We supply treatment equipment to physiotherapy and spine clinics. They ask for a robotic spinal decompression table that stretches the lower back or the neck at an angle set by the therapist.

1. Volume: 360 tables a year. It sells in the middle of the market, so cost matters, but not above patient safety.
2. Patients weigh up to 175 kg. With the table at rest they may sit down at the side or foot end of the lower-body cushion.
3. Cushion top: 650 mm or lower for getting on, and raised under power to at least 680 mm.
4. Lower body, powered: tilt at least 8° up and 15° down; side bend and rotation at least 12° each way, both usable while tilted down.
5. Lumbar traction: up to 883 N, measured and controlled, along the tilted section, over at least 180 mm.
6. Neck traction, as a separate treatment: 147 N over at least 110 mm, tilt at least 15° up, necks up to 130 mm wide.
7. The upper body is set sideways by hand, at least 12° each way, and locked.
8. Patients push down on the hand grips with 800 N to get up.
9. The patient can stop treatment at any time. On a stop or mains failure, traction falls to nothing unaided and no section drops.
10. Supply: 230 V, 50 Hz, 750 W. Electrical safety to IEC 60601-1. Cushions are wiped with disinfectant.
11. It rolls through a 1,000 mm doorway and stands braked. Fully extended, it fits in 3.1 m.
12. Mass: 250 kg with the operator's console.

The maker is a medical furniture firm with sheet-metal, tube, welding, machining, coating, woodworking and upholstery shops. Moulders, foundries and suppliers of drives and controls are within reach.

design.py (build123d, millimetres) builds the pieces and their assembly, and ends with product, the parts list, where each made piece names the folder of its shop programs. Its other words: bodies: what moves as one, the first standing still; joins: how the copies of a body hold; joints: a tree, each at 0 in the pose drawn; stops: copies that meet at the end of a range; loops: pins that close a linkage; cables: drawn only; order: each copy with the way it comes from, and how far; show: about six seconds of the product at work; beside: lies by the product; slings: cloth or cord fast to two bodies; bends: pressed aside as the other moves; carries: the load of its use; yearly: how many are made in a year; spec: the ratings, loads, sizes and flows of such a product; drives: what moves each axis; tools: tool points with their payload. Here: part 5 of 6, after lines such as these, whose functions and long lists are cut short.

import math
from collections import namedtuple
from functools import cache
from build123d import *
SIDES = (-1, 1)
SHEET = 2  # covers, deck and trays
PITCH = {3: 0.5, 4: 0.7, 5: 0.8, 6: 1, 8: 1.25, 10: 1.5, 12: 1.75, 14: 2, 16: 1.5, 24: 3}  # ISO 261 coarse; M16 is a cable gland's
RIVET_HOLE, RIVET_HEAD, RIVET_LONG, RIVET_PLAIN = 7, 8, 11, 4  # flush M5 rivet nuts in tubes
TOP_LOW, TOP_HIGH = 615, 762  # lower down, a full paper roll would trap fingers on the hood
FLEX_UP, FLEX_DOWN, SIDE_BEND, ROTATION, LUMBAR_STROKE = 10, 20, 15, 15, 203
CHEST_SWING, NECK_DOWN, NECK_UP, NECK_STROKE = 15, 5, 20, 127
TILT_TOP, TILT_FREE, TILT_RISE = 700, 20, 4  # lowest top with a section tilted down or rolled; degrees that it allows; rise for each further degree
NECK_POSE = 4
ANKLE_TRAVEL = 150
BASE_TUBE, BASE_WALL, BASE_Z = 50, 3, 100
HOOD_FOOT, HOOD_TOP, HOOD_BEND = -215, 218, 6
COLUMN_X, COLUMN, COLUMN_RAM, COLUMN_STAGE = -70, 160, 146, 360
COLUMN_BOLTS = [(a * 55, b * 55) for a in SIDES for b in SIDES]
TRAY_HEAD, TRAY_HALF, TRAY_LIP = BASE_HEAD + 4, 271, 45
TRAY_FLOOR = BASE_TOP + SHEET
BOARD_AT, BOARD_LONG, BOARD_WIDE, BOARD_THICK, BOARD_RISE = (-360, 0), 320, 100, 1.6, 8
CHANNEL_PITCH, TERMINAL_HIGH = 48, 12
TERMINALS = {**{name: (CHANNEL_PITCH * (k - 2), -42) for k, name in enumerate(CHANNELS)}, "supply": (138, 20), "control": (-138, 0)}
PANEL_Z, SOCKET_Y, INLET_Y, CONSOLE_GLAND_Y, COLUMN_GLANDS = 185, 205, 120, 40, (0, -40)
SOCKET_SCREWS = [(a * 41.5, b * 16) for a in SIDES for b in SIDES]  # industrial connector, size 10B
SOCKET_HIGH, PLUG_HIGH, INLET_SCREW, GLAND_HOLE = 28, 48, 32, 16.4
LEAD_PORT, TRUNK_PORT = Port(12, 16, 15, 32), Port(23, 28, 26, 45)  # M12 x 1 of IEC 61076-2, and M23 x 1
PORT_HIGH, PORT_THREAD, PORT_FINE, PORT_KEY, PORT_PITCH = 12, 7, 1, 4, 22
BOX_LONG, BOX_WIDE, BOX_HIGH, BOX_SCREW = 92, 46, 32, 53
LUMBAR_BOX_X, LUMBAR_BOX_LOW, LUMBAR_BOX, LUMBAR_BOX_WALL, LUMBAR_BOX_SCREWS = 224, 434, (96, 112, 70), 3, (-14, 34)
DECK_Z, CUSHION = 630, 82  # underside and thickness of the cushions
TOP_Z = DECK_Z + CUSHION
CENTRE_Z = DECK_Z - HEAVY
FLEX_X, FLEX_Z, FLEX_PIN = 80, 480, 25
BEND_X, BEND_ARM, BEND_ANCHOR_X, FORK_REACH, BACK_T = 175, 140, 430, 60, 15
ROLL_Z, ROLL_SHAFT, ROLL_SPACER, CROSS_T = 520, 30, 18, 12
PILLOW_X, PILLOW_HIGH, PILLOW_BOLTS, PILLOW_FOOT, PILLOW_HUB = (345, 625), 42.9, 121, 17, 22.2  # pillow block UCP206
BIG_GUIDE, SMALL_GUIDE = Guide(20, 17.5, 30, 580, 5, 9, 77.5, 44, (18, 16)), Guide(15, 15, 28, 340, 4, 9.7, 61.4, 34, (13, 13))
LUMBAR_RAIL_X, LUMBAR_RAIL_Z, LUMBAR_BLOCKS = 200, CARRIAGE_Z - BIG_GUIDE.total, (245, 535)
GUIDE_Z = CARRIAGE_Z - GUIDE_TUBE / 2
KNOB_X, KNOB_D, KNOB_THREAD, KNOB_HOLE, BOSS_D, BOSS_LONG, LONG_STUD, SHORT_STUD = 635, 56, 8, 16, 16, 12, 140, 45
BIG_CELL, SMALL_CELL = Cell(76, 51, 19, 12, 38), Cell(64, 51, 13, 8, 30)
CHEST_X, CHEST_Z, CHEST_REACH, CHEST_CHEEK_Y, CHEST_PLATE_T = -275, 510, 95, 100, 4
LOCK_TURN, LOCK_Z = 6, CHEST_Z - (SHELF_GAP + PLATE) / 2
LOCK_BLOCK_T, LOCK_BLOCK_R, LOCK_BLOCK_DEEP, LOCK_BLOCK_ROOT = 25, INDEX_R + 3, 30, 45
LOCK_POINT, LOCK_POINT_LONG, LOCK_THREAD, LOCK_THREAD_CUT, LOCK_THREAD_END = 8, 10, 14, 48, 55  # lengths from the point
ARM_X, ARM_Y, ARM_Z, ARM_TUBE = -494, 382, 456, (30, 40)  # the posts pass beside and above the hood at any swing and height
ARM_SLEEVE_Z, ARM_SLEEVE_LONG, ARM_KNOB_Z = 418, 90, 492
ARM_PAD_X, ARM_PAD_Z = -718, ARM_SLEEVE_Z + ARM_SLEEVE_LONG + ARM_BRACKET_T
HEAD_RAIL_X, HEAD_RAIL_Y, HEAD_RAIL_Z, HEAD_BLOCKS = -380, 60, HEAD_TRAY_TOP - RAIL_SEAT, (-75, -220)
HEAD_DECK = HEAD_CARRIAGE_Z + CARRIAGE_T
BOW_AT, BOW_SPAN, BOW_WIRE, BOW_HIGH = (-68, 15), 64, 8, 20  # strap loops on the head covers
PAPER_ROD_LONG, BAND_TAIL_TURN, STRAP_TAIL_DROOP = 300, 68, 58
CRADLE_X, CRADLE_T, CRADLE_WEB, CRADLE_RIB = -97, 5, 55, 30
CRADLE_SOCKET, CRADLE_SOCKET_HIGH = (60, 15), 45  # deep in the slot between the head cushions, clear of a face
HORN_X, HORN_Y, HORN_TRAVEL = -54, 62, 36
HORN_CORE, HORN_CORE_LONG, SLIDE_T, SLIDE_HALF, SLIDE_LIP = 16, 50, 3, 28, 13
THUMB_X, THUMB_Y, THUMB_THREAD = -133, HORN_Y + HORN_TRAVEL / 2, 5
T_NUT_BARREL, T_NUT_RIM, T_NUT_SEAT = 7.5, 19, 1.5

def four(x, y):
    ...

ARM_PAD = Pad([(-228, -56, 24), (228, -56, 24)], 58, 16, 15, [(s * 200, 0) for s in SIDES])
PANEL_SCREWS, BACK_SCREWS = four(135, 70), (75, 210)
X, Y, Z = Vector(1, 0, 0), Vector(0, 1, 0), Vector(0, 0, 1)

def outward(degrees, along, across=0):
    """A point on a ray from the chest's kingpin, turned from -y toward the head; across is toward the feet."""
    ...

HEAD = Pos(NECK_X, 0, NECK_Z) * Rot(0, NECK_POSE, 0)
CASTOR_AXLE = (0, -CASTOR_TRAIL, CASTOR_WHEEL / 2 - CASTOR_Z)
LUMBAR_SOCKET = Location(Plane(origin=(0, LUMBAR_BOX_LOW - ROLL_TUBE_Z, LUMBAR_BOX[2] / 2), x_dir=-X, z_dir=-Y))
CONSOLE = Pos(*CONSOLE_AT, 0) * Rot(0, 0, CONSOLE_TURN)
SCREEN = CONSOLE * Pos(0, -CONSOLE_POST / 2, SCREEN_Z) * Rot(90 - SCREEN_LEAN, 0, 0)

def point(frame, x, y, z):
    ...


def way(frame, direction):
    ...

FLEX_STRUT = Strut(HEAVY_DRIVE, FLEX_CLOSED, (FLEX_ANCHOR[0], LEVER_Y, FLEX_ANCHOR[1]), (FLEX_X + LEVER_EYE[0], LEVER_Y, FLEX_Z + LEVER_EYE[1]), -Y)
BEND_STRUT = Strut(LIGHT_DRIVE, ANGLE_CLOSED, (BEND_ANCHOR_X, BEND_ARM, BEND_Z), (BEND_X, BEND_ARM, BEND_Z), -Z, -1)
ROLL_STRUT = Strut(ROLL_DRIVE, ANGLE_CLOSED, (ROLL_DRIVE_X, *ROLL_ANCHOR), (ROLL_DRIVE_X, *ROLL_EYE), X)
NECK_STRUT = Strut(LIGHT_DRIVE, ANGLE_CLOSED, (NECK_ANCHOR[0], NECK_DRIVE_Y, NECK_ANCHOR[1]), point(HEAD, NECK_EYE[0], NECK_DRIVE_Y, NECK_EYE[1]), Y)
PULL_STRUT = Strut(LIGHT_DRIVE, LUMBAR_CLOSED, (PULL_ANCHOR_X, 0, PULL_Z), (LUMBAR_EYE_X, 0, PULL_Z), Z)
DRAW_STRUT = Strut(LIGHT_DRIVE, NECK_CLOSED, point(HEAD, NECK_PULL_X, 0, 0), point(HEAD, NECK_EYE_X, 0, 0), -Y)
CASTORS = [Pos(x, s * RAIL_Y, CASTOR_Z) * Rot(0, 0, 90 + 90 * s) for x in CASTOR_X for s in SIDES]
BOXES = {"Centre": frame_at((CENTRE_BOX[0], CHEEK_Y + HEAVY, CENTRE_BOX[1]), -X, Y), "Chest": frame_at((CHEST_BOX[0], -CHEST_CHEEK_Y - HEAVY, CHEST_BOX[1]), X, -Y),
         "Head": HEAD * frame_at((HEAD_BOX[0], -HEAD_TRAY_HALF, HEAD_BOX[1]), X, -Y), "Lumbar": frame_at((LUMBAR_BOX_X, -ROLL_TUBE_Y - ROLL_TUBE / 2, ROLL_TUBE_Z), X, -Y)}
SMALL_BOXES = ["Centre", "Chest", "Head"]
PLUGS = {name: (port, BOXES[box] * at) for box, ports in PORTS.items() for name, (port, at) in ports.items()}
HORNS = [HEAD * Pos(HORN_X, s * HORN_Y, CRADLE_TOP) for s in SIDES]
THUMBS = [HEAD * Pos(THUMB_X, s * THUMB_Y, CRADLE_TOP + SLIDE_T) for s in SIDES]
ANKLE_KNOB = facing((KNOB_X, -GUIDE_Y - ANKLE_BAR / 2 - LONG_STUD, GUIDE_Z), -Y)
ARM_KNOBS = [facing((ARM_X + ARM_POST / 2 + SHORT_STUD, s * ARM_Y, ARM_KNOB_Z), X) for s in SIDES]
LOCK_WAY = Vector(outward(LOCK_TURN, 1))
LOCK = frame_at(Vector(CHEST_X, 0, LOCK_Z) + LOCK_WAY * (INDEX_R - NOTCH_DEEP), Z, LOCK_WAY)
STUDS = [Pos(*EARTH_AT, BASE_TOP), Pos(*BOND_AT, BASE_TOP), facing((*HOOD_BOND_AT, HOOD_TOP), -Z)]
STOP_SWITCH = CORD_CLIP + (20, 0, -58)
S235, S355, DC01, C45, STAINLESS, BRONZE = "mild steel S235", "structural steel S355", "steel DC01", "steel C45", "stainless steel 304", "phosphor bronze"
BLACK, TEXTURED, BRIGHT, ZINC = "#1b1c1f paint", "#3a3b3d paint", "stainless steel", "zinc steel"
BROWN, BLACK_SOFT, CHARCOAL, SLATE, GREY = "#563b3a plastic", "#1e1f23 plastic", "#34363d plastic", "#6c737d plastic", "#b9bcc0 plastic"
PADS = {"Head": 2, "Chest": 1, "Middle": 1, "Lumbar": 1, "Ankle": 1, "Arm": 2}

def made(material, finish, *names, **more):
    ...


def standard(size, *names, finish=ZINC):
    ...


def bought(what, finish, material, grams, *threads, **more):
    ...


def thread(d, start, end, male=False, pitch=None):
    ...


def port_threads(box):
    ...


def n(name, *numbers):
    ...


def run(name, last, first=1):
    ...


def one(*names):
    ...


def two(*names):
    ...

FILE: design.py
def cushion(name, k=1):
    return [f"{name} {layer}-{k}" for layer in ("board", "firm foam", "soft foam", "vinyl", "piping")]


T_NUTS = {("Chest", 1): run("T-nut", 4), ("Lumbar", 1): run("T-nut", 8, 5), ("Ankle", 1): run("T-nut", 12, 9), ("Head", 1): n("T-nut", 13, 14), ("Head", 2): n("T-nut", 15, 16),
          ("Middle", 1): run("T-nut", 20, 17), ("Arm", 1): n("T-nut", 21, 22), ("Arm", 2): n("T-nut", 23, 24)}


def padded(name, k=1):
    return cushion(name, k) + T_NUTS[name, k]


SCREW_DRIVE = "worm gear {}:1 and self-locking lead screw with safety nut, limit switches"
COLUMN_NAME = f"lifting column actuator 160 x 160, DC motor 24 V 6 A, 4 kN, 1500 N m moving, 3000 N m standing, stroke 150, {SCREW_DRIVE.format(30)}, potentiometer"
FLEX_NAME = f"linear actuator 24 V 7 A, 12 kN, holds 24 kN, 3.5 mm/s, stroke 100, {SCREW_DRIVE.format(46)}, IP54"
ROLL_NAME = f"linear actuator 24 V 4.5 A, 6 kN, holds 12 kN, 3.5 mm/s, stroke 80, {SCREW_DRIVE.format(46)}, IP54"
ANGLE_NAME = f"linear actuator 24 V 3 A, 3 kN, holds 6 kN, 4 mm/s, stroke 100, {SCREW_DRIVE.format(45)}, IP54"
PULL_NAME = "linear actuator 24 V 3.5 A, 2 kN, 8 mm/s, stroke 203, worm gear 30:1 and self-locking lead screw, limit switches, potentiometer, IP54"
DRAW_NAME = "linear actuator 24 V 1.5 A, 500 N, holds 2 kN, 8 mm/s, stroke 127, worm gear 30:1 and self-locking lead screw, limit switches, potentiometer, IP54"
CASTOR_NAME, KNOB_NAME = "low heavy-duty swivel castor 63 mm, 88 mm high, with total-lock brake, M12 stem, 300 kg", "star knob 56 with M8 stud"
TAPER_NAME, PILLOW_NAME = "taper roller bearing 32007 X, 35 x 62 x 18", "pillow block bearing UCP206, sealed"
BIG_GUIDE_NAME, SMALL_GUIDE_NAME = "linear guide HGR20 x 580 with two HGH20CA ball blocks", "linear guide HGR15 x 340 with two HGH15CA ball blocks"
CONNECTOR_NAME, PANEL_NAME, PAPER_NAME = "industrial connector size 10B, 24 poles 10 A, keyed and latched", "10.1 inch touch panel 24 V 8 W", "face paper roll 250 wide"
CORD_NAME = "mains cord set 230 V 10 A, three cores"

pieces = {
    **made(S235, BLACK, "Near rail", "Far rail", "End tube", "Bearer", "Column plate", "Castor pad", "Pillow pad", "Near roll tube", "Far roll tube", "Near guide tube", "Far guide tube",
           "Carriage tie", "Anchor post", "Knob stay", "Ankle plate", "Armrest arm", "Grip tube", "Head post", "Buckle seat", "Paper hanger", "Cradle plate",
           "Cradle web", "Cradle socket", "Foot plate", "Console post", "Console shelf", "Shelf rib", "Screen back", "Screen stay"),
    **made(S355, BLACK, "Centre plate", "Centre cheek", "Centre rib", "Bulkhead", "Kingpin shelf", "Index shelf", "Flexion anchor", "Anchor gusset", "Upper yoke plate", "Lower yoke plate",
           "Yoke end", "Flexion lever", "Spine fork", "Spine back", "Spine tube", "Spine gusset", "Bend anchor", "Roll anchor", "Roll cross plate", "Roll ear", "Pull anchor",
           "Lumbar carriage", "Ankle bar", "Chest fork", "Chest back", "Chest cheek", "Neck anchor", "Head tray", "Neck lever", "Neck pull lug", "Head carriage", "Carriage rib",
           "Kingpin housing", "Flexion sleeve", "Armrest bar"),
    **made(S235, TEXTURED, "Chest plate", "Lumbar cover", "Near head cover", "Far head cover", "Screen housing"),
    **made(S235, "blackened steel", "Pin washer"),
    **made(S355, BLACK, "Lock block", threads=[thread(LOCK_THREAD, *[(*outward(LOCK_TURN, LOCK_BLOCK_R + deep), LOCK_BLOCK_T / 2) for deep in (LOCK_BLOCK_DEEP, 0)])]),
    **made(S355, "blackened steel", "Lock screw", threads=[thread(LOCK_THREAD, (0, 0, LOCK_POINT_LONG), (0, 0, LOCK_THREAD_CUT), True)]),
    **made(DC01, BLACK, "Deck", "Hood", "Electrics tray", "Sensor bracket"),
    **made(C45, "blackened steel", "Flexion pin", "Roll shaft", "Neck pin", "Kingpin", "Cone sleeve", "Fork bush", "Bearing shield", "Roll spacer"),
    **made(BRONZE, "bronze", "Flexion bush", "Neck bush"),
    **made("brass C360", "brass", "Magnet holder"),
    **made(STAINLESS, BRIGHT, "Knob boss", "Knob tube", "Lock bar", "Armrest sleeve", "Armrest post", "Armrest bracket", "Horn slide", "Horn core"),
    **made("plywood", "plywood", *[f"{name} board" for name in PADS]),
    **made("foam", "#8d99b5 plastic", *[f"{name} firm foam" for name in PADS], "Bolster foam"),
    **made("foam", "#e4dcb0 plastic", *[f"{name} soft foam" for name in PADS]),
    **made("leather", BROWN, *[f"{name} vinyl" for name in PADS], "Bolster vinyl"),  # vinyl leatherette; the covers are sewn from panels
    **made("leather", BROWN, "Chest strap", "Lumbar strap", "Chest strap facing", "Lumbar strap facing", "Ankle strap"),
    **made("leather", BLACK_SOFT, "Ankle cuff", "Head band", "Band tail"),  # padded vinyl
    **made("foam", CHARCOAL, "Neck horn", "Skull pad"),  # skinned polyurethane
    **made("fabric", CHARCOAL, "Chest belt", "Pelvic belt", "Chest quilting", "Pelvic quilting", "Chest binding", "Pelvic binding", "Spine tape", "Cuff strap"),
    **made("fabric", BLACK_SOFT, "Hook patch", "Hook tape", "Band tape", "Cuff tape", "Pull tab", "Pelvic yoke", "Ring loop", "Pull strap", "Chest tether"),
    **made("fabric", SLATE, "Chest panel", "Pelvic panel"),
    **made("fabric", "#e8492f plastic", "Marker tape"),
    **made("FR4", "green", "Relay board"),
    **{f"{name} piping": bought(f"vinyl piping cord 3.5 mm, {name.lower()} length", BROWN, "rubber", 20) for name in [*PADS, "Bolster"]},  # soft PVC
    # Every screw on a frame, bearing or guide goes in with medium threadlocker
    **standard("ISO7380 M5x12", "Deck screw", "Hood screw", "Tray screw", "Console screw", "Lumbar box screw", finish=BRIGHT),
    **standard("ISO7380 M5x8", "Lid screw", "Lumbar cover screw", "Head cover screw", "Hanger screw", "Stay screw", finish=BRIGHT),
    **standard("ISO7380 M4x8", "Unit screw", "Inlet screw", "Bracket screw", "Inclinometer screw", "Box screw", "Bow screw", "Screen back screw", "Panel screw"),
    **standard("ISO7380 M4x10", "Socket screw"), **standard("ISO7380 M3x6", "Board screw"), **standard("ISO7380 M3x8", "Sensor screw"),
    **standard("ISO7380 M6x20", "Cushion screw", "Armrest screw"), **standard("ISO7380 M6x25", "Middle cushion screw"),
    **standard("ISO4762 M10x30", "Column foot screw"), **standard("ISO10642 M10x30", "Column top screw"),
    **standard("ISO4762 M5x16", "Lumbar rail screw"), **standard("ISO4762 M4x16", "Neck rail screw"),
    **standard("ISO10642 M5x10", "Lumbar block screw"), **standard("ISO10642 M4x10", "Neck block screw"),
    **standard("ISO10642 M6x12", "Buckle screw"), **standard("ISO4762 M5x20", "Head post screw"), **standard("ISO4762 M5x12", "Ankle stop screw"),
    **standard("ISO4026 M6x20", "Set screw", finish="blackened steel"), **standard("ISO7089 M14", "Pillow washer"),
    **standard("ISO4017 M12x20", "Pin bolt"), **standard("ISO4017 M14x35", "Pillow bolt"), **standard("ISO4017 M12x35", "Lumbar cell bolt"), **standard("ISO4017 M8x30", "Neck cell bolt"),
    **standard("ISO7089 M24", "Kingpin washer"), **standard("ISO7040 M24", "Kingpin nut"), **standard("ISO7040 M8", "Paper rod nut"), **standard(f"ROD M8x{PAPER_ROD_LONG}", "Paper rod"),
    **standard("CLINCH M5", "Clinch nut"), **standard("CLINCH M4", "Tray nut", "Screen back nut"),
    **standard("STANDOFF M3x10", "Standoff"), **standard("STUD M5x16", "Earth stud"), **standard("ISO4032 M5", "Earth nut"),
    **standard("DIN6799 8", "Clip"), **standard("DIN6799 9", "Large clip"), **standard("GLAND M16", "Cable gland", finish="black plastic"),
    "Rivet nut": bought("countersunk rivet nut M5, grip 3", ZINC, "steel", 2, thread(5, (0, 0, -RIVET_PLAIN), (0, 0, -RIVET_LONG)), set=True),
    "Sensor magnet": bought("diametrically magnetised NdFeB disc magnet 6 x 3", ZINC, "NdFeB", 0.6),
    "Kingpin shim": bought("laminated shim ring 35 x 42 x 0.5", "steel", "steel", 1.6),
    "Gland nut": bought("gland locknut M16 x 1.5", "black plastic", "PA6", 2, thread(16, (0, 0, 0), (0, 0, 5))),
    "Clevis pin": bought("grooved clevis pin 10 x 28", ZINC, "steel", 22),

    "Large clevis pin": bought("grooved clevis pin 12 x 36", ZINC, "steel", 38),
    "T-nut": bought("four-prong T-nut M6 x 9", ZINC, "steel", 4, thread(6, (0, 0, -9), (0, 0, T_NUT_SEAT))),
    "Castor fork": bought(CASTOR_NAME, "#2b2e36 paint", "steel", 480, thread(12, (0, 0, 0), (0, 0, 18), True)),
    "Castor wheel": bought(CASTOR_NAME, "#d9452f plastic", "PA6", 130),
    "Base cap": bought("ribbed tube cap 50 x 50", CHARCOAL, "LDPE", 14),
    "Armrest cap": bought("ribbed tube cap 30 x 30", BLACK_SOFT, "LDPE", 5),
    "Ankle cap": bought("ribbed tube cap 25 x 25", BLACK_SOFT, "LDPE", 4),
    "Hand grip": bought("rubber hand grip for 22 mm tube", CHARCOAL, "rubber", 60),
    "Star knob": bought(KNOB_NAME, "black plastic", "PA6-GF30", 35),
    "Long knob stud": bought(KNOB_NAME, ZINC, "steel", 60, thread(8, (0, 0, -LONG_STUD), (0, 0, 40 - LONG_STUD), True)),
    "Short knob stud": bought(KNOB_NAME, ZINC, "steel", 25, thread(8, (0, 0, -SHORT_STUD), (0, 0, 0), True)),
    "Thumb screw": bought("knurled thumb screw DIN 464 M5 x 8", "blackened steel", "steel", 16, thread(THUMB_THREAD, (0, 0, 0), (0, 0, -SLIDE_T - CRADLE_T), True)),
    "Strap bow": bought("bow handle 64 x 20, tapped M4", "chrome", "steel", 35, *[thread(4, (s * BOW_SPAN / 2, 0, 0), (s * BOW_SPAN / 2, 0, 7)) for s in SIDES]),
    "Strap ring": bought("welded rectangular ring 128 x 18 x 6", "chrome", "steel", 68),
    "Paper knob": bought("star knob 40, tapped M8", "black plastic", "PA6-GF30", 22, thread(8, (0, 0, 0), (0, 0, 18))),
    "Paper roll": bought(PAPER_NAME, "#eceeec plastic", "paper", 350),
    "Face paper": bought(PAPER_NAME, "#eceeec plastic", "paper", 6, flexible=True),
    "Cam buckle": bought("bolt-on cam buckle (webbing clamp) for 45 mm, 4 kN", "chrome", "zinc", 190),
    "Pull ring": bought("welded ring 54 x 6", "chrome", "steel", 42),
    "Column case": bought(COLUMN_NAME, "#2c2d30 paint", "aluminium", 7500, *[thread(10, (x, y, 0), (x, y, 22)) for x, y in COLUMN_BOLTS]),
    "Column ram": bought(COLUMN_NAME, "aluminium", "aluminium", 4500, *[thread(10, (x, y, 0), (x, y, -22)) for x, y in COLUMN_BOLTS]),
    "Flexion actuator": bought(FLEX_NAME, CHARCOAL, "aluminium", 3300), "Flexion rod": bought(FLEX_NAME, BRIGHT, "steel", 800),
    "Rotation actuator": bought(ROLL_NAME, CHARCOAL, "aluminium", 1700), "Rotation rod": bought(ROLL_NAME, BRIGHT, "steel", 450),
    "Angle actuator": bought(ANGLE_NAME, CHARCOAL, "aluminium", 1050), "Angle rod": bought(ANGLE_NAME, BRIGHT, "steel", 250),
    "Lumbar pull actuator": bought(PULL_NAME, CHARCOAL, "aluminium", 1300), "Lumbar pull rod": bought(PULL_NAME, BRIGHT, "steel", 400),
    "Neck pull actuator": bought(DRAW_NAME, CHARCOAL, "aluminium", 950), "Neck pull rod": bought(DRAW_NAME, BRIGHT, "steel", 280),
    "Bearing cup": bought(TAPER_NAME, "steel", "steel", 80), "Bearing cone": bought(TAPER_NAME, "steel", "steel", 145),
    "Pillow block": bought(PILLOW_NAME, "#2f4f6b paint", "cast iron", 1000), "Pillow insert": bought(PILLOW_NAME, "steel", "steel", 250),
    "Lumbar rail": bought(BIG_GUIDE_NAME, "steel", "steel", 1280), "Neck rail": bought(SMALL_GUIDE_NAME, "steel", "steel", 490),
    **{name: bought(what, "steel", "steel", grams, *[thread(g.screw, (x, y, g.total), (x, y, g.total - g.screw - 2)) for x, y in four(*g.block_holes)])
       for name, what, g, grams in (("Lumbar block", BIG_GUIDE_NAME, BIG_GUIDE, 300), ("Neck block", SMALL_GUIDE_NAME, SMALL_GUIDE, 180))},
    **{f"{name} load cell": bought(f"S-type load cell {rating}, 2 mV/V, 10 V", "steel", "steel", grams, thread(c.thread, (0, 0, 0), (17, 0, 0)), thread(c.thread, (c.long, 0, 0), (c.long - 17, 0, 0)))
       for name, rating, c, grams in (("Lumbar", "2 kN", BIG_CELL, 520), ("Neck", "1 kN", SMALL_CELL, 300))},
    **{f"{name} cell eye": bought(f"eye end M{c.thread}, 10 mm eye", ZINC, "steel", 70, thread(c.thread, (c.eye, 0, 0), (c.eye + 14, 0, 0), True)) for name, c in (("Lumbar", BIG_CELL), ("Neck", SMALL_CELL))},
    "Inclinometer": bought("inclinometer sensor, 45 degrees, 24 V, 0 to 10 V out", "black plastic", "PBT-GF30", 35),
    "Side bend sensor": bought("magnetic angle sensor, 24 V, 0 to 10 V out", "black plastic", "PBT-GF30", 20, *[thread(3, (s * 12, 0, 0), (s * 12, 0, -8)) for s in SIDES]),
    **{f"{name} junction box": bought(f"potted distribution box IP54 with its trunk and keyed sockets, 10 A, {name.lower()} type", BLACK_SOFT, "PBT-GF30", 220, *port_threads(name)) for name in SMALL_BOXES},
    "Lumbar junction box": bought("die-cast junction box IP54, wired on the bench from its 24 poles to seven keyed sockets, 10 A", "#2b2e36 paint", "aluminium", 620, *port_threads("Lumbar"),
                                  *[thread(4, point(LUMBAR_SOCKET, x, y, 0), point(LUMBAR_SOCKET, x, y, -2 * LUMBAR_BOX_WALL)) for x, y in SOCKET_SCREWS]),
    **{f"{name} plug": bought(f"keyed round plug M{port.thread} x 1, {poles}", BLACK_SOFT, "PA6", grams, thread(port.thread, (0, 0, 0), (0, 0, 1 - PORT_THREAD), True, PORT_FINE))
       for name, port, poles, grams in (("Lead", LEAD_PORT, "5 poles 12 A", 18), ("Trunk", TRUNK_PORT, "19 poles 8 A", 70))},
    "Power supply": bought("enclosed medical power supply 230 V to 24 V 31 A 750 W, with constant-current limit", "aluminium", "aluminium", 1350),
    "Backup module": bought("DC UPS module 24 V 10 A, with charger and mains-failure contact", GREY, "PC-ABS V0", 190),
    "Backup battery": bought("sealed lead-acid battery pack 24 V 1.3 Ah, with 10 A fuse", BLACK_SOFT, "ABS V0", 1250),
    "Release relay": bought("four-pole changeover relay on its base, coil 24 V, contacts 10 A", GREY, "PA6 V0", 110),
    "PLC": bought("PLC 24 V 5 W, 16 inputs, 16 transistor outputs, RS-485, fused 24 V for panel and sensors", GREY, "PC-ABS V0", 420),
    "Analogue module": bought("analogue module 24 V 2 W, two load cell and eight 0 to 10 V inputs, two -10 to 10 V outputs", GREY, "PC-ABS V0", 170),
    "Stop relay": bought("force-guided stop relay with reset input and status contact, coil 24 V, contacts 40 A", "#d9a81c plastic", "PA6 V0", 110),
    "Speed controller": bought("reversing PWM motor speed controller 24 V 10 A, with fuse and current limit, -10 to 10 V input", "aluminium", "aluminium", 120),
    "Mains inlet": bought("IEC C14 mains inlet with two-pole switch and fuses, 250 V 5 A", "black plastic", "PA6 V0", 45),
    "Socket": bought(CONNECTOR_NAME, "#8f9294 paint", "aluminium", 170), **{f"{name} plug": bought(CONNECTOR_NAME, "#2b2e36 paint", "aluminium", 230) for name in ("Straight", "Angled")},
    "Cord socket": bought(f"IEC C13 connector of the {CORD_NAME}", "black plastic", "PVC", 35), "Mains plug": bought(f"earthed plug of the {CORD_NAME}", "black plastic", "PVC", 50),
    "Cord clip": bought("adhesive cable clip for 6 mm", "black plastic", "PA6", 2),
    "Patient stop switch": bought("hand-held patient stop switch, normally closed, 24 V 1 A", BLACK_SOFT, "ABS", 45),
    "Touch panel": bought(PANEL_NAME, "#55596b plastic", "PC-ABS", 900, *[thread(4, (x, y, 0), (x, y, 6.5)) for x, y in PANEL_SCREWS]),
    "Display": bought(PANEL_NAME, "#c8e6f7 plastic", "glass", 200),
    **{f"{name} grommet": bought(f"rubber grommet 18 x 10 for a {wall} mm wall", "black rubber", "rubber", 2) for name, wall in (("Post", BASE_WALL), ("Screen", SHEET))},
}

bodies = {
    "base": one("Near rail"),
    "centre": (one("Column ram", "Centre plate", "Centre rib", "Bulkhead", "Kingpin shelf", "Index shelf", "Flexion anchor", "Anchor gusset", "Flexion pin", "Centre junction box", "Lead plug",
                   "Trunk plug", "Chest belt", "Chest panel", "Chest binding", "Spine tape", "Hook patch")
               + two("Centre cheek", "Pin washer", "Pin bolt", "Set screw", "Box screw", "Chest quilting", "Pull tab") + run("Column top screw", 4) + n("Kingpin housing", 2)
               + n("Bearing cup", 3, 4) + padded("Middle") + run("Middle cushion screw", 4)),
    "yoke": (one("Flexion sleeve", "Upper yoke plate", "Lower yoke plate", "Yoke end", "Flexion lever", "Kingpin housing", "Sensor bracket", "Side bend sensor", "Inclinometer")
             + two("Flexion bush", "Bearing cup", "Bracket screw", "Sensor screw", "Inclinometer screw")),
    "spine": (one("Spine back", "Spine tube", "Spine gusset", "Bend anchor", "Roll anchor", "Kingpin", "Cone sleeve", "Fork bush", "Kingpin washer", "Kingpin nut", "Magnet holder", "Sensor magnet")
              + two("Spine fork", "Pillow pad", "Pillow block", "Bearing cone", "Bearing shield", "Kingpin shim") + run("Pillow washer", 4) + run("Pillow bolt", 4) + n("Cord clip", 2)),
    "roll frame": (one("Near roll tube", "Far roll tube", "Roll shaft", "Roll ear", "Pull anchor", "Lumbar junction box", "Angled plug")
                   + two("Roll cross plate", "Roll spacer", "Pillow insert", "Lumbar rail", "Lumbar box screw") + n("Set screw", 5, 6) + run("Lumbar rail screw", 20)
                   + n("Inclinometer", 2) + n("Inclinometer screw", 3, 4) + run("Cord clip", 6, 3) + n("Socket", 3) + run("Socket screw", 12, 9) + run("Lead plug", 13, 7)),
    "lumbar carriage": (one("Lumbar carriage", "Near guide tube", "Far guide tube", "Carriage tie", "Anchor post", "Knob boss", "Knob tube", "Knob stay", "Lumbar cell eye", "Lumbar load cell",
                            "Lumbar cell bolt", "Cam buckle", "Lumbar strap facing", "Pelvic belt", "Pelvic panel", "Pelvic binding", "Marker tape", "Pelvic yoke", "Pull ring", "Pull strap")
                        + two("Lumbar cover", "Buckle screw", "Lumbar strap", "Bolster foam", "Bolster vinyl", "Pelvic quilting", "Ring loop") + run("Bolster piping", 4) + n("Hook tape", 2)
                        + n("Strap ring", 3, 4) + n("Pull tab", 3, 4) + run("Lumbar block", 4) + run("Lumbar block screw", 16) + run("Lumbar cover screw", 20) + n("Hook patch", 2)
                        + padded("Lumbar") + run("Cushion screw", 8, 5)),
    "ankle rest": (one("Ankle plate") + two("Ankle bar", "Ankle cap", "Ankle stop screw", "Ankle strap", "Ankle cuff", "Cuff strap") + run("Cuff tape", 4) + n("Rivet nut", 26, 27)
                   + padded("Ankle") + run("Cushion screw", 12, 9)),
    "chest": (one("Chest back", "Chest plate", "Neck anchor", "Lock block", "Neck pin", "Chest junction box", "Chest strap facing", "Hook tape")
              + two("Chest fork", "Chest cheek", "Armrest arm", "Armrest sleeve", "Chest strap", "Strap ring") + n("Knob boss", 2, 3)
              + [f"{name}-2" for name in ("Kingpin", "Cone sleeve", "Fork bush", "Kingpin washer", "Kingpin nut", "Lead plug", "Trunk plug")]
              + [copy for name in ("Pin washer", "Pin bolt", "Set screw", "Bearing cone", "Bearing shield", "Kingpin shim", "Box screw") for copy in n(name, 3, 4)]
              + padded("Chest") + run("Cushion screw", 4)),
    "head tray": (one("Head tray", "Neck lever", "Neck pull lug", "Head junction box") + two("Neck bush", "Neck rail") + run("Neck rail screw", 12)
                  + run("Lead plug", 6, 3) + n("Box screw", 5, 6) + n("Inclinometer", 3) + n("Inclinometer screw", 5, 6)),
    "head carriage": (one("Head carriage", "Cradle socket", "Carriage rib", "Head post", "Buckle seat", "Neck cell eye", "Neck load cell", "Neck cell bolt", "Near head cover", "Far head cover",
                          "Paper hanger", "Paper rod", "Paper rod nut", "Paper knob", "Paper roll", "Face paper", "Chest tether")
                      + two("Head post screw", "Hanger screw", "Strap bow") + run("Bow screw", 4) + n("Clinch nut", 5, 6) + run("Neck block", 4) + run("Neck block screw", 16) + run("Head cover screw", 6)
                      + n("Cam buckle", 2) + n("Buckle screw", 3, 4) + padded("Head", 1) + padded("Head", 2) + run("Cushion screw", 16, 13)),
    "neck cradle": one("Cradle plate", "Cradle web", "Skull pad", "Head band", "Band tape", "Band tail"),
    "chest lock": one("Lock screw", "Lock bar"),
    "ankle knob": one("Star knob", "Long knob stud"),
}
HANDS = list(enumerate(("near", "far"), 1))
for k, hand in HANDS:
    bodies[f"{hand} armrest"] = [f"{name}-{k}" for name in ("Armrest post", "Armrest bracket", "Armrest bar", "Grip tube", "Hand grip")] + n("Armrest cap", 2 * k - 1, 2 * k) + n("Armrest screw", 2 * k - 1, 2 * k) + padded("Arm", k)
    bodies[f"{hand} knob"] = n("Star knob", k + 1) + n("Short knob stud", k)
    bodies[f"{hand} horn"] = n("Horn slide", k) + n("Horn core", k) + n("Neck horn", k)
    bodies[f"{hand} thumb screw"] = n("Thumb screw", k)
bodies.update({f"castor wheel {k}": n("Castor wheel", k) for k in range(1, 5)})
bodies["near armrest"] += one("Cord clip")
bodies["stop switch"] = one("Patient stop switch")
HEAVY_UNITS = [("flexion", "Flexion", 1), ("rotation", "Rotation", 1)]
LIGHT_UNITS = [("side bend", "Angle", 1), ("neck tilt", "Angle", 2), ("lumbar pull", "Lumbar pull", 1), ("neck pull", "Neck pull", 1)]
for units, pin, clip in ((HEAVY_UNITS, "Large clevis pin", "Large clip"), (LIGHT_UNITS, "Clevis pin", "Clip")):
    for k, (name, unit, copy) in enumerate(units, 1):
        bodies[f"{name} actuator"] = n(f"{unit} actuator", copy) + n(pin, 2 * k - 1) + n(clip, 2 * k - 1)
        bodies[f"{name} rod"] = n(f"{unit} rod", copy) + n(pin, 2 * k) + n(clip, 2 * k)


def joined(how, firsts, seconds):
    return [[a, b, how] for a in firsts for b in seconds]


def paired(how, firsts, seconds):
    return [[a, b, how] for a, b in zip(firsts, seconds)]


# All welds are MIG fillets, but TIG with 309L filler at the stainless pieces.
joins = [
    *joined("weld", one("Near rail", "Far rail"), one("End tube") + run("Bearer", 3)), *joined("weld", one("Column plate"), two("Bearer")),
    *paired("weld", run("Castor pad", 4), 2 * one("Near rail", "Far rail")),
    *joined("weld", two("Centre cheek"), one("Centre plate", "Centre rib", "Bulkhead")), *joined("weld", one("Bulkhead"), one("Centre plate", "Flexion anchor", "Kingpin shelf", "Index shelf")),
    *joined("weld", one("Kingpin shelf", "Index shelf"), n("Kingpin housing", 2)), ["Centre plate-1", "Centre rib-1", "weld"],
    *joined("weld", one("Anchor gusset"), one("Bulkhead", "Flexion anchor") + n("Centre cheek", 2)), *joined("weld", one("Spine gusset"), one("Spine back", "Spine tube")),
    *joined("weld", one("Yoke end", "Flexion lever"), one("Flexion sleeve", "Upper yoke plate", "Lower yoke plate")), *joined("weld", one("Kingpin housing"), one("Upper yoke plate", "Lower yoke plate")),
    *joined("weld", one("Spine back"), two("Spine fork") + one("Spine tube")), *joined("weld", one("Spine tube"), two("Pillow pad") + one("Bend anchor", "Roll anchor")),
    *joined("weld", one("Near roll tube", "Far roll tube"), two("Roll cross plate") + one("Pull anchor")), ["Near roll tube-1", "Roll ear-1", "weld"],
    *joined("weld", one("Lumbar carriage", "Carriage tie"), one("Near guide tube", "Far guide tube", "Anchor post")), ["Lumbar carriage-1", "Carriage tie-1", "weld"], ["Near guide tube-1", "Knob boss-1", "weld"],
    *joined("weld", one("Knob tube"), one("Knob boss", "Knob stay")), ["Lumbar carriage-1", "Knob stay-1", "weld"],
    *paired("weld", two("Horn slide"), two("Horn core")), ["Cradle plate-1", "Cradle web-1", "weld"], ["Head post-1", "Buckle seat-1", "weld"], *joined("weld", one("Console shelf"), two("Shelf rib")),
    *joined("weld", one("Ankle plate"), two("Ankle bar")),
    *joined("weld", one("Chest back"), two("Chest fork", "Chest cheek") + one("Neck anchor")), *joined("weld", one("Chest plate"), two("Chest cheek")), ["Chest cheek-1", "Lock block-1", "weld"],
    *paired("weld", two("Armrest arm"), two("Chest cheek")), *paired("weld", two("Armrest arm"), two("Armrest sleeve")), *paired("weld", n("Knob boss", 2, 3), two("Armrest sleeve")),
    *paired("weld", two("Armrest bracket"), two("Armrest post")), *paired("weld", two("Armrest bracket"), two("Armrest bar")), *paired("weld", two("Armrest bar"), two("Grip tube")), ["Lock screw-1", "Lock bar-1", "weld"],
    *joined("weld", one("Head tray"), one("Neck lever", "Neck pull lug")), *joined("weld", one("Head carriage"), one("Cradle socket", "Carriage rib")), ["Cradle socket-1", "Carriage rib-1", "weld"],
    ["Foot plate-1", "Console post-1", "weld"],
    *joined("press", one("End tube"), two("Base cap")), *paired("press", run("Armrest cap", 4), n("Armrest bar", 1, 1, 2, 2)), *paired("press", two("Hand grip"), two("Grip tube")),
    *paired("press", two("Ankle cap"), two("Ankle bar")), *joined("press", one("Paper hanger"), n("Clinch nut", 5, 6)), *joined("press", one("Screen back"), n("Clinch nut", 7) + run("Screen back nut", 4)),
    *paired("stake", run("Rivet nut", 27), 6 * one("Near rail") + 6 * one("Far rail") + 2 * one("Near rail", "Far rail") + 7 * one("Console post") + one("Near rail", "Far rail") + two("Ankle bar")),
    ["Hood-1", "Earth stud-3", "press"],
    *joined("press", one("Electrics tray"), run("Standoff", 8) + run("Clinch nut", 4) + run("Tray nut", 28) + two("Earth stud")),
    *joined("press", one("Flexion sleeve"), two("Flexion bush")), *joined("press", one("Head tray"), two("Neck bush")),
    *paired("press", run("Bearing cup", 4), n("Kingpin housing", 1, 1, 2, 2)), *paired("press", run("Bearing cone", 4) + run("Bearing shield", 4), 2 * n("Cone sleeve", 1, 1, 2, 2)),
    *joined("glue", one("Magnet holder"), one("Sensor magnet", "Kingpin")),
    ["Cord socket-1", "Mains inlet-1", "press"],  # its contacts hold it, and a hand pulls it out
    ["Display-1", "Touch panel-1", "glue"], *paired("glue", run("Cord clip", 6), one("Armrest bar", "Spine tube") + n("Pull anchor", 1, 1) + n("Near roll tube", 1, 1)),
    *paired("snap", one("Post grommet", "Screen grommet"), one("Console post", "Screen back")),
    *paired("glue", two("Neck horn"), two("Horn core")), *paired("glue", two("Neck horn"), two("Horn slide")), *joined("glue", one("Cradle plate"), one("Skull pad", "Head band")),
    *joined("sew", one("Head band"), one("Band tape", "Band tail")),
    *paired("glue", two("Bolster foam"), two("Bolster vinyl")), *joined("rests", two("Bolster foam"), one("Lumbar vinyl")), ["Paper roll-1", "Paper rod-1", "rests"],
    # The halves of the cross straps, the cuffs and the head band overlap on hook tape, and are faced with loop pile there; each cuff strap is sewn at one end only
    *[join for k, name in enumerate(("Chest", "Lumbar"), 1) for join in (*joined("sew", two(f"{name} strap"), one(f"{name} vinyl")), *paired("linked", two(f"{name} strap"), n("Strap ring", 2 * k - 1, 2 * k)),
                                                                       *paired("sew", two(f"{name} strap"), one(f"{name} strap facing") + n("Hook tape", k)))],
    *paired("sew", run("Bolster piping", 4), n("Bolster vinyl", 1, 1, 2, 2)), *joined("sew", two("Ankle strap"), one("Ankle vinyl")), *paired("sew", two("Ankle cuff"), two("Ankle strap")),
    *paired("sew", run("Cuff tape", 4), n("Ankle cuff", 1, 1, 2, 2)), *paired("sew", n("Cuff tape", 2, 3), two("Cuff strap")),
    *joined("sew", one("Chest belt"), two("Chest quilting", "Pull tab") + one("Chest panel", "Hook patch")), *joined("sew", one("Chest panel"), one("Chest binding", "Spine tape")), ["Chest belt-1", "Middle vinyl-1", "rests"],
    *joined("sew", one("Pelvic belt"), two("Pelvic quilting") + n("Pull tab", 3, 4) + one("Pelvic panel")), ["Pelvic quilting-2", "Hook patch-2", "sew"], *joined("sew", one("Pelvic panel"), one("Pelvic binding", "Marker tape", "Pelvic yoke")),
    # The pull ring is shut in by its two loops
    *paired("sew", two("Ring loop"), one("Pelvic yoke", "Pull strap")), ["Pull strap-1", "Cam buckle-1", "clamp"],
    ["Chest tether-1", "Spine tape-1", "sew"], ["Chest tether-1", "Cam buckle-2", "clamp"],
]
for (name, k), nuts in T_NUTS.items():  # the vinyl is also turned under the board and stapled
    board, firm, soft, cover, cord = cushion(name, k)
    joins += [[board, firm, "glue"], [firm, soft, "glue"], [board, cover, "glue"], [cover, cord, "sew"], *joined("press", [board], nuts)]


def joint(name, kind, on, moves, at, axis, span=None, **more):
    return {"name": name, "type": kind, "on": on, "moves": moves, "at": list(at), "axis": list(axis), **({"range": span} if span else {}), **more}


LINKAGES = [("flexion", FLEX_STRUT, "centre", "yoke"), ("side bend", BEND_STRUT, "spine", "yoke"), ("rotation", ROLL_STRUT, "spine", "roll frame"), ("neck tilt", NECK_STRUT, "chest", "head tray"),
            ("lumbar pull", PULL_STRUT, "roll frame", "lumbar carriage"), ("neck pull", DRAW_STRUT, "head tray", "head carriage")]
LOOSE, LOCK_OPEN = 180, 5 * 360  # half a turn frees a clamp; five turns draw the lock screw's point out of its notch
THUMB_OUT, KNOB_OUT, ARM_KNOB_OUT, LOCK_OUT = 11 * 360, 12 * 360, 13 * 360, 22 * 360  # turns that take each screw out of its thread
ARM_TRAVEL = DECK_Z - ARM_PAD_Z - ARM_PAD.high  # up to the chest cushion


def lowest_lift(flexion=0, rotation=0, neck=0):
    """How far down the PLC lets the lift go with the sections at these joint angles."""
    if flexion <= 0 and rotation == 0 and neck >= -NECK_POSE:
        return TOP_LOW - TOP_Z
    return TILT_TOP + TILT_RISE * max(flexion + abs(rotation) - TILT_FREE, 0) - TOP_Z


# Within these limits the sections clear the base and each other at any pull, also with the slides home, where a stop sends them.
interlocks = [
    {"by": "PLC-1", "reads": one("Column case") + run("Inclinometer", 3), "joints": ["lift", "lumbar flexion", "lumbar rotation", "neck flexion"],
     "rule": f"Below lift {TILT_TOP - TOP_Z} no section tilts down or rolls. The lowest lift is {TILT_RISE} higher for each degree by which lumbar flexion and rotation together pass {TILT_FREE}. "
             "It holds both ways: an angle stops until the table is raised, and the lift stops on its way down until the sections are brought back. Without a sensor's signal the table only rises.",
     "lowest_lift": [*[{"lumbar flexion": flexion, "lumbar rotation": rotation, "lift": lowest_lift(flexion, rotation)} for flexion in (0, FLEX_DOWN // 2, FLEX_DOWN) for rotation in (-ROTATION, 0, ROTATION)],
                     {"neck flexion": -NECK_DOWN - NECK_POSE, "lift": lowest_lift(neck=-NECK_DOWN - NECK_POSE)}]},
    {"by": "PLC-1", "reads": one("Inclinometer", "Side bend sensor"), "joints": ["lumbar flexion", "lumbar side bend"], "rule": f"Upward tilt and side bend together stay within {SIDE_BEND} degrees."},
]
RAISED = {"lift": lowest_lift(FLEX_DOWN, ROTATION)}  # from here up, flexion and rotation both have their whole range
joints = [
    joint("lift", "slide", "base", "centre", (COLUMN_X, 0, CENTRE_Z), Z, [TOP_LOW - TOP_Z, TOP_HIGH - TOP_Z]),
    joint("lumbar flexion", "hinge", "centre", "yoke", (FLEX_X, 0, FLEX_Z), Y, [-FLEX_UP, FLEX_DOWN], after=RAISED),
    joint("lumbar side bend", "hinge", "yoke", "spine", (BEND_X, 0, FLEX_Z), Z, [-SIDE_BEND, SIDE_BEND]),
    joint("lumbar rotation", "hinge", "spine", "roll frame", (PILLOW_X[0], 0, ROLL_Z), X, [-ROTATION, ROTATION], after=RAISED),
    joint("lumbar pull", "slide", "roll frame", "lumbar carriage", (LUMBAR_BLOCKS[0], 0, LUMBAR_RAIL_Z), X, [0, LUMBAR_STROKE]),
    joint("chest side bend", "hinge", "centre", "chest", (CHEST_X, 0, CHEST_Z), Z, [-CHEST_SWING, CHEST_SWING], holds_by=["Lock screw-1", "Index shelf-1"], after={"chest lock": LOCK_OPEN}),
    joint("neck flexion", "hinge", "chest", "head tray", HEAD.position, Y, [-NECK_DOWN - NECK_POSE, NECK_UP - NECK_POSE]),
    joint("neck pull", "slide", "head tray", "head carriage", point(HEAD, HEAD_BLOCKS[0], 0, HEAD_RAIL_Z), way(HEAD, -X), [0, NECK_STROKE]),
    joint("neck cradle", "slide", "head carriage", "neck cradle", point(HEAD, CRADLE_X, 0, HEAD_DECK), way(HEAD, Z), [0, CRADLE_SOCKET_HIGH], comes_out=True),  # with the tether laid aside
    joint("chest lock", "screw", "chest", "chest lock", LOCK.position, LOCK_WAY, [0, LOCK_OUT], pitch=PITCH[LOCK_THREAD], comes_out=True),
    joint("ankle knob", "screw", "lumbar carriage", "ankle knob", ANKLE_KNOB.position, -Y, [0, KNOB_OUT], pitch=PITCH[8], comes_out=True),
    joint("ankle rest", "slide", "lumbar carriage", "ankle rest", (KNOB_X, 0, GUIDE_Z), X, [0, ANKLE_TRAVEL], holds_by=["Long knob stud-1", "Ankle bar-1"], after={"ankle knob": LOOSE}),
]
for (k, hand), s in zip(HANDS, SIDES):
    joints += [joint(f"{hand} knob", "screw", "chest", f"{hand} knob", ARM_KNOBS[k - 1].position, X, [0, ARM_KNOB_OUT], pitch=PITCH[8], comes_out=True),
               joint(f"{hand} armrest", "slide", "chest", f"{hand} armrest", (ARM_X, s * ARM_Y, ARM_KNOB_Z), Z, [0, ARM_TRAVEL],
                     holds_by=[f"Short knob stud-{k}", f"Armrest post-{k}"], after={f"{hand} knob": LOOSE}),
               joint(f"{hand} thumb screw", "screw", "neck cradle", f"{hand} thumb screw", THUMBS[k - 1].position, way(HEAD, Z), [0, THUMB_OUT], pitch=PITCH[THUMB_THREAD], comes_out=True),
               joint(f"{hand} horn", "slide", "neck cradle", f"{hand} horn", HORNS[k - 1].position, Y * s, [0, HORN_TRAVEL],
                     holds_by=[f"Thumb screw-{k}", f"Horn slide-{k}"], after={f"{hand} thumb screw": LOOSE})]
joints += [joint(f"castor wheel {k}", "hinge", "base", f"castor wheel {k}", point(at, *CASTOR_AXLE), X, holds_by=[f"Castor fork-{k}", f"Castor wheel-{k}"]) for k, at in enumerate(CASTORS, 1)]
joints.append(joint("stop switch", "ball", "near armrest", "stop switch", STOP_SWITCH, Z, [-30, 30], slack=True))  # it hangs on its cord
for name, strut, on, _ in LINKAGES:
    joints += [joint(f"{name} actuator", "hinge", on, f"{name} actuator", strut.rear, strut.pin), joint(f"{name} rod", "slide", f"{name} actuator", f"{name} rod", strut.rod_end, strut.axis)]


def put(copies, come=Z, travel=40):
    return {"put": copies, "from": list(come), "travel": travel}


def led(copies, *moves):
    return {"put": copies, "path": [list(move) for move in moves]}


def group(name, first, *steps):
    return {"group": name, "steps": [{"put": first}, *steps]}


def both(name, come, travel=40, first=1, each=1):
    """The near copies, then the far ones, each from its own side."""
    return [put(run(name, first + (k + 1) * each - 1, first + k * each), come * s, travel) for k, s in enumerate(SIDES)]


def pinned(strut, pin, clip, k, ends=(0, 1), *further):
    return [step for end in ends for step in (led(n(pin, k + end), strut.pin * (strut.drive.fork + 5), *further), put(n(clip, k + end), way(strut.case, -Y), 16))]


def upholstered(name, k=1, up=Z, travel=120):
    board, firm, soft, cover, cord = cushion(name, k)
    label = f"{name.lower()} cushion {k}"
    return [group(label, [board], put(T_NUTS[name, k], up, 15), put([firm], up), put([soft], up), put([cover], up, 120), put([cord], up)), put([f"@{label}"], up, travel)]


def bearings(k):
    """A cartridge that is preloaded on the bench; its pressed shields keep it together."""
    stack = lambda j, up: [put(n("Kingpin shim", j), up, 25), put(n("Bearing cup", j) + n("Bearing cone", j), up, 25), put(n("Bearing shield", j), up, 10)]
    return [group(f"cone sleeve {k}", n("Cone sleeve", k), *stack(2 * k - 1, Z)), put([f"@cone sleeve {k}"], Z, 170), *stack(2 * k, -Z)]


def kingpin(k):
    return [put(n("Kingpin", k), Z, 240), put(n("Fork bush", k), -Z, 60), put(n("Kingpin washer", k), -Z, 45), put(n("Kingpin nut", k), -Z, 45)]


UP, OUT, FRONT, FACE = way(HEAD, Z), way(HEAD, -X), way(CONSOLE, -Y), way(SCREEN, Z)
order = [
    {"put": one("Near rail")}, put(run("Bearer", 3), Y), put(one("Far rail"), Y), put(one("End tube"), -X), put(one("Column plate") + run("Castor pad", 4), -Z),
    *both("Rivet nut", Y, 15, each=6), put(run("Rivet nut", 16, 13) + n("Rivet nut", 24, 25), Z, 15), *both("Base cap", Y, 20), *[put(n("Castor fork", k) + n("Castor wheel", k), -Z, 25) for k in range(1, 5)],
    group("electrics", one("Electrics tray"), put(run("Standoff", 8) + two("Earth stud") + run("Tray nut", 18), -Z, 20), put(two("Earth nut"), Z, 20),
          led(n("Tray nut", 19, 20), X * 60, Z * 70), led(run("Tray nut", 28, 21), X * -60, Z * 70),
          led(two("Clinch nut"), Z * -6, X * 50, Z * 30), led(n("Clinch nut", 3, 4), Z * -6, X * -50, Z * 30),
          put(one("Power supply", "PLC", "Analogue module", "Backup module", "Backup battery", "Stop relay", "Release relay", "Relay board") + two("Speed controller"), Z, 70),
          put(run("Unit screw", 18) + run("Board screw", 8), Z, 15),
          put(one("Mains inlet", "Cable gland"), -X), put(two("Inlet screw"), -X, 15), put(two("Socket") + n("Cable gland", 2, 3), X, 20), put(run("Socket screw", 8), X, 15),
          led(n("Gland nut", 1), X * 15, Y * -80, X * 30, Z * 70), led(n("Gland nut", 2, 3), X * -65, Z * 70)),
    put(["@electrics"], Z, 30), put(run("Tray screw", 4), Z, 15), led(one("Deck"), X * 40, Z * 130), *both("Deck screw", Y, 15, each=3), put(n("Deck screw", 7, 8), Z, 15),
    put(one("Column case", "Column ram"), Z, 130), put(run("Column foot screw", 4), -Z, 35),
    group("hood", one("Hood"), put(n("Earth stud", 3), Z, 20), put(n("Earth nut", 3), -Z, 130)), put(["@hood"], Z, 130), *both("Hood screw", Y, 15, each=3), put(run("Lid screw", 4), Z, 15),

    group("centre frame", one("Bulkhead"), put(one("Kingpin shelf", "Index shelf"), -X), put(n("Kingpin housing", 2), Z, 130), put(one("Flexion anchor"), X), put(one("Anchor gusset"), Y, 60),
          *both("Centre cheek", Y), put(one("Centre rib"), Z, 60), put(one("Centre plate")), *bearings(2), put(one("Centre junction box"), Y), put(two("Box screw"), Y, 15)),
    put(["@centre frame"], Z, 250), put(run("Column top screw", 4), Z, 35),
    group("yoke", one("Flexion sleeve"), put(one("Flexion lever"), Y, 70), put(one("Yoke end"), -Y, 70), put(one("Upper yoke plate", "Lower yoke plate"), X, 80), put(one("Kingpin housing"), Z, 130),
          *both("Flexion bush", Y, 30), *bearings(1), put(one("Inclinometer")), put(two("Inclinometer screw"), Z, 15)),
    put(["@yoke"], X, 100), put(one("Flexion pin"), -Y, 400), put(two("Set screw"), X, 30), *both("Pin washer", Y, 10), *both("Pin bolt", Y, 30),
    led(one("Flexion actuator", "Flexion rod"), way(FLEX_STRUT.case, -Y) * 40, Z * -75, Y * 250), *pinned(FLEX_STRUT, "Large clevis pin", "Large clip", 1, (0, 1), Z * -75, Y * -400),
    group("spine", one("Spine back"), put(one("Spine tube"), X), put(one("Spine gusset"), X), put(two("Spine fork"), -X), put(two("Pillow pad")), put(one("Bend anchor"), Y), put(one("Roll anchor"), -Z, 110), put(n("Cord clip", 2), -Y, 80),
          *[put(n("Pillow block", k) + n("Pillow insert", k)) for k in (1, 2)], put(run("Pillow washer", 4), Z, 70), put(run("Pillow bolt", 4), Z, 70)),
    put(["@spine"], X, 110), *kingpin(1), put(one("Magnet holder"), Z, 10), put(one("Sensor magnet"), Z, 10),
    group("angle sensor", one("Sensor bracket"), put(one("Side bend sensor"), -Z, 20), put(two("Sensor screw"), Z, 15)), put(["@angle sensor"], Z, 130), put(two("Bracket screw"), Z, 15),
    put(one("Angle actuator", "Angle rod"), Y, 80), *pinned(BEND_STRUT, "Clevis pin", "Clip", 1),
    group("roll frame", n("Roll cross plate", 1), put(one("Near roll tube")), put(n("Roll cross plate", 2), -Z), put(one("Far roll tube")), put(one("Pull anchor")), put(one("Roll ear"), -Y),
          put(n("Cord clip", 3, 4)), put(n("Cord clip", 5, 6), Z, 50),
          group("lumbar box", one("Lumbar junction box"), put(n("Socket", 3), -Z, 20), put(run("Socket screw", 12, 9), -Z, 15)), put(["@lumbar box"], -Y), put(two("Lumbar box screw"), -Y, 15),
          put(n("Inclinometer", 2), -X), put(n("Inclinometer screw", 3, 4), -X, 15), put(two("Lumbar rail")), put(run("Lumbar rail screw", 20), Z, 25),
          put(n("Lumbar block", 1, 2), -X, 90), put(n("Lumbar block", 3, 4), X, 290)),
    put(["@roll frame"], Z, 200), put(two("Roll spacer"), Y, 230), put(one("Roll shaft"), X, 400), put(n("Set screw", 5, 6), Z, 70),
    put(one("Rotation actuator", "Rotation rod"), way(ROLL_STRUT.case, Y), 90), *pinned(ROLL_STRUT, "Large clevis pin", "Large clip", 3),
    led(run("Lead plug", 10, 7), Y * 12, Z * -250), led(run("Lead plug", 13, 11), Y * 12, Z * -220),
    led(one("Lumbar pull actuator", "Lumbar pull rod"), X * 32, Z * 70), *pinned(PULL_STRUT, "Clevis pin", "Clip", 5, (0,)),
    group("lumbar cell", one("Lumbar load cell"), put(one("Lumbar cell eye"), -X, 20)), put(["@lumbar cell"], X, 100), *pinned(PULL_STRUT, "Clevis pin", "Clip", 5, (1,)),
    group("lumbar carriage", one("Lumbar carriage"), put(one("Near guide tube", "Far guide tube"), -Z), put(one("Carriage tie"), -Z), put(one("Anchor post"), X), put(one("Knob boss"), -Y, 70),
          put(one("Knob stay"), -Z, 220), put(one("Knob tube"), -Y, 60),
          group("ankle frame", one("Ankle plate"), put(two("Ankle bar"), -Z), put(two("Ankle cap"), X, 20), put(n("Rivet nut", 26, 27), -Z, 15)),
          put(["@ankle frame"], X, 530), put(two("Ankle stop screw"), -Z, 200)),
    put(["@lumbar carriage"], Z, 220), put(run("Lumbar block screw", 16), Z, 15), put(one("Lumbar cell bolt"), X),

    group("chest frame", one("Chest back"), put(two("Chest fork"), X), put(one("Neck anchor"), -X), *both("Chest cheek", Y), put(one("Lock block"), -Y), *both("Armrest arm", Y), *both("Armrest sleeve", Y),
          put(n("Knob boss", 2, 3), X, 15), put(one("Chest plate"), Z, 140), led(one("Chest junction box"), Y * -2, Z * 40, X * -250), led(n("Box screw", 3), Y * -15, X * -250), led(n("Box screw", 4), Y * -70, Z * -250)),
    put(["@chest frame"], -X, 160), *kingpin(2),
    group("chest lock", one("Lock screw"), put(one("Lock bar"), LOCK_WAY, 25)), put(["@chest lock"], LOCK_WAY, 300),
    group("head tray", one("Head tray"), put(one("Neck lever", "Neck pull lug"), -UP, 70), *both("Neck bush", Y, 15), put(two("Neck rail"), UP), put(run("Neck rail screw", 12), UP, 25),
          put(n("Neck block", 1, 2), -OUT, 100), put(n("Neck block", 3, 4), OUT, 200), put(one("Head junction box"), -Y), put(n("Box screw", 5, 6), -Y, 15),
          put(n("Inclinometer", 3), Y), put(n("Inclinometer screw", 5, 6), Y, 15), put(one("Neck pull actuator", "Neck pull rod"), -UP, 140), *pinned(DRAW_STRUT, "Clevis pin", "Clip", 7, (0,), UP * -150),
          put(one("Neck cell eye"), -UP, 60), *pinned(DRAW_STRUT, "Clevis pin", "Clip", 7, (1,), UP * -150), put(one("Neck load cell"), OUT, 70)),
    put(["@head tray"], OUT, 100), put(one("Neck pin"), -Y, 240), put(n("Set screw", 3, 4), Z, 30), *both("Pin washer", Y, 10, 3), *both("Pin bolt", Y, 30, 3),
    led(n("Angle actuator", 2) + n("Angle rod", 2), way(NECK_STRUT.case, -Y) * 120, Y * -400), *pinned(NECK_STRUT, "Clevis pin", "Clip", 3),
    put(two("Lead plug") + one("Trunk plug"), -Z, 120), led(n("Trunk plug", 2), Y * -40, Z * -250), put(run("Lead plug", 6, 3), -UP, 120),
    group("head carriage", one("Head carriage"), put(one("Cradle socket"), UP), put(one("Carriage rib"), UP)), put(["@head carriage"], UP, 110), put(run("Neck block screw", 16), UP, 15),
    group("head post", one("Head post"), put(one("Buckle seat"), UP)), put(["@head post"], OUT), put(one("Neck cell bolt") + two("Head post screw"), OUT, 35),

    *upholstered("Middle"), put(run("Middle cushion screw", 4), -Z, 30),
    *upholstered("Lumbar", travel=150), put(run("Cushion screw", 8, 5), -Z, 230), *upholstered("Head", 1, UP), *upholstered("Head", 2, UP), put(run("Cushion screw", 16, 13), -UP, 200),
    put(one("Cam buckle")), put(two("Buckle screw"), Z, 20), put(n("Cam buckle", 2), UP), put(n("Buckle screw", 3, 4), UP, 20),
    *upholstered("Ankle", travel=180), put(run("Cushion screw", 12, 9), -Z, 25),

    *both("Lumbar cover", Y, 100), *both("Lumbar cover screw", Y, 15, each=10),
    put(one("Star knob", "Long knob stud"), -Y, 160),
    group("near head cover", one("Near head cover"), put(one("Paper hanger"), -UP, 100), put(n("Clinch nut", 5, 6), Y, 10), put(two("Hanger screw"), -Y, 10), put(one("Strap bow"), -Y), put(two("Bow screw"), Y, 15)),
    group("far head cover", one("Far head cover"), put(n("Strap bow", 2), Y), put(n("Bow screw", 3, 4), -Y, 15)), put(["@near head cover"], -Y, 60), put(["@far head cover"], Y, 60),
    *both("Head cover screw", Y, 15, each=3), put(one("Paper roll", "Face paper"), -Y, 200), put(one("Paper rod"), OUT, 300), put(one("Paper rod nut"), OUT, 20), put(one("Paper knob"), -OUT, 20),
    group("neck cradle", one("Cradle plate"), put(one("Cradle web"), -UP), put(one("Skull pad"), UP), {"put": one("Head band"), "in_place": "threaded"}, put(one("Band tape"), OUT, 60),
          *[step for k in (1, 2) for step in (group(f"horn {k}", n("Horn slide", k), put(n("Horn core", k), UP), put(n("Neck horn", k), UP, 60)), put([f"@horn {k}"], UP, 120))],
          put(two("Thumb screw"), UP, 120), put(one("Band tail"), UP, 20)),
    put(["@neck cradle"], UP, 130),
    *[step for k, s in zip((1, 2), SIDES) for step in (
        group(f"armrest {k}", n("Armrest bar", k), put(n("Armrest bracket", k), Y * s), put(n("Armrest post", k), -Z), put(n("Grip tube", k)), put(n("Hand grip", k), Z, 190), put(n("Armrest cap", 2 * k - 1), -X, 20),
              put(n("Armrest cap", 2 * k), X, 20), *upholstered("Arm", k), put(n("Armrest screw", 2 * k - 1, 2 * k), -Z, 50)),
        led([f"@armrest {k}"], Z * 200, Y * (150 * s)), put(n("Star knob", k + 1) + n("Short knob stud", k), X, 25))],
    *upholstered("Chest"), put(run("Cushion screw", 4), -Z, 250),
    put(n("Strap ring", 2, 4), Y), {"put": n("Chest strap", 2) + n("Lumbar strap", 2), "in_place": "wound"}, put(two("Hook tape")),
    put(n("Strap ring", 1, 3), -Y), {"put": one("Chest strap", "Lumbar strap"), "in_place": "wound"}, put(one("Chest strap facing", "Lumbar strap facing") + two("Ankle strap"), Z, 100),
    put(two("Ankle cuff")), put(run("Cuff tape", 4), Z, 60), put(two("Cuff strap"), Z, 90),
    *[step for k in (1, 2) for step in (group(f"bolster {k}", n("Bolster foam", k), put(n("Bolster vinyl", k), Z, 170), *both("Bolster piping", Y, 20, 2 * k - 1)),
                                         put([f"@bolster {k}"]))],
    group("pelvic harness", one("Pelvic belt"), *both("Pelvic quilting", Y), *both("Pull tab", -Y, 20, 3), put(n("Hook patch", 2), Y), put(one("Pelvic panel")), put(one("Pelvic binding")), put(one("Marker tape")),
          put(one("Pelvic yoke"), -Z, 20), put(one("Pull ring")), {"put": two("Ring loop"), "in_place": "threaded"}),
    put(["@pelvic harness"], Z, 700), {"put": one("Pull strap"), "in_place": "threaded"},
    group("chest harness", one("Chest belt"), *both("Chest quilting", Y), *both("Pull tab", -Y, 20), put(one("Chest panel")), put(one("Chest binding")), put(one("Spine tape", "Hook patch"))),
    put(["@chest harness"], Z, 700), {"put": one("Chest tether"), "in_place": "threaded"},
    put(two("Straight plug"), X, 200), led(one("Angled plug"), Z * -150, Y * -400), put(one("Cord socket"), -X, 100), put(one("Mains plug"), Y, 100),
    put(one("Cord clip"), -Y, 100), put(one("Patient stop switch"), -Y, 100),

    group("console", one("Foot plate"), put(one("Console post")), put(run("Rivet nut", 22, 17), FRONT, 15), put(n("Rivet nut", 23), -FRONT, 15),
          group("shelf", one("Console shelf"), put(two("Shelf rib"), -Z, 70)), put(["@shelf"], FRONT), put(two("Console screw"), FRONT, 260),  # with a long key, between the ribs
          put(one("Post grommet"), -FRONT, 10),
          group("screen", one("Screen housing"), put(one("Touch panel", "Display"), FACE, 45), put(run("Panel screw", 4), -FACE, 15),
                group("screen back", one("Screen back"), put(n("Clinch nut", 7), FACE, 55), *[led(n("Screen back nut", 2 * k - 1, 2 * k), way(CONSOLE, X) * -3 * s, FACE * 40) for k, s in zip((1, 2), SIDES)]),
                put(["@screen back"], -FACE, 55),
                *both("Screen back screw", way(CONSOLE, X), 15, each=2), put(one("Screen grommet"), way(SCREEN, -Y), 8)),
          put(["@screen"], FRONT, 250), put(run("Console screw", 6, 3), FRONT, 15),
          put(one("Screen stay"), -FRONT, 250), put(n("Console screw", 7), -FRONT, 15), put(one("Stay screw"), -FACE, 15)),
    put(["@console"], Y, 500),
]


def laid(body, d, *corners):
    """Points of a cable that lies in straight runs, with bends of over three diameters."""
    corners = [Vector(c) for c in corners]
    ways = [(b - a).normalized() for a, b in zip(corners, corners[1:])]
    points = [(body, corners[0], ways[0])]
    for corner, come, go in zip(corners[1:], ways, ways[1:]):
        back = 3.2 * d * math.tan(math.radians(come.get_angle(go)) / 2)
        points += [(body, corner - come * back, come), (body, corner + go * back, go)]
    return points + [(body, corners[-1], ways[-1])]


def hung(body, *places):
    """Points of a cable that hangs free."""
    return [(body, Vector(place), None) for place in places]


def end(body, place, heading):
    return [(body, Vector(place), Vector(heading))]


def cable(d, *parts, finish="black rubber"):
    points = sum(parts, [])
    mean = lambda k: (points[k][1] - points[k - 1][1]).normalized() + (points[k + 1][1] - points[k][1]).normalized()
    return {"d": d, "finish": finish, "through": [[body, list(at), list((mean(k) if heading is None else heading).normalized())] for k, (body, at, heading) in enumerate(points)]}


def wire(d, *corners, finish="#8a8d92 plastic"):
    return cable(d, laid("base", d, *corners), finish=finish)


def side(unit, s, y, z):
    """A terminal on the head (-1) or foot (1) side of a unit in the tray, so far from the unit's middle and above the floor."""
    return Vector(unit.x + s * unit.wide / 2, unit.y + y, TRAY_FLOOR + z)


def gable(unit, s, z):
    """A terminal on the near (-1) or far (1) end of a unit in the tray."""
    return Vector(unit.x, unit.y + s * unit.long / 2, TRAY_FLOOR + z)


def plug_tail(name, further=0):
    """Where the lead leaves a round plug, or a point so much further on."""
    port, at = PLUGS[name]
    return point(at, 0, 0, port.long + further)


def box_gland(name, s):
    """Where its trunk enters a small junction box."""
    return point(BOXES[name], s * BOX_LONG / 2, 0, BOX_HIGH / 2)


def terminal(name):
    """The top of a terminal on the relay board."""
    x, y = TERMINALS[name]
    return Vector(BOARD_AT[0] - y, BOARD_AT[1] + x, TRAY_FLOOR + BOARD_RISE + BOARD_THICK + TERMINAL_HIGH)


def pole(k, y, z):
    """A pole on the back of a socket in the tray."""
    return Vector(HOOD_FOOT - 14, SIDES[k] * SOCKET_Y + y, PANEL_Z + z)


def to_pole(name, k, y, z, lane):
    start, stop = terminal(name), pole(k, y, z)
    return [start, (start.X, start.Y, stop.Z + 14), (lane, start.Y, stop.Z + 14), (lane, stop.Y, stop.Z), stop]


WIRE_Z, INLET_BACK, CONDUIT, CORD = HOOD_TOP - 10, TRAY_HEAD + 30, 25, 8
EARTH, LIVE, NEUTRAL, RED = "#7fb03a plastic", "#6b3d22 plastic", "#2a5fb0 plastic", "#b02a22 plastic"
STUD, BOND, HOOD_BOND = (point(at, 0, 0, 11) for at in STUDS)
PLUG_OUT = HOOD_FOOT + SOCKET_HIGH + PLUG_HIGH + 16
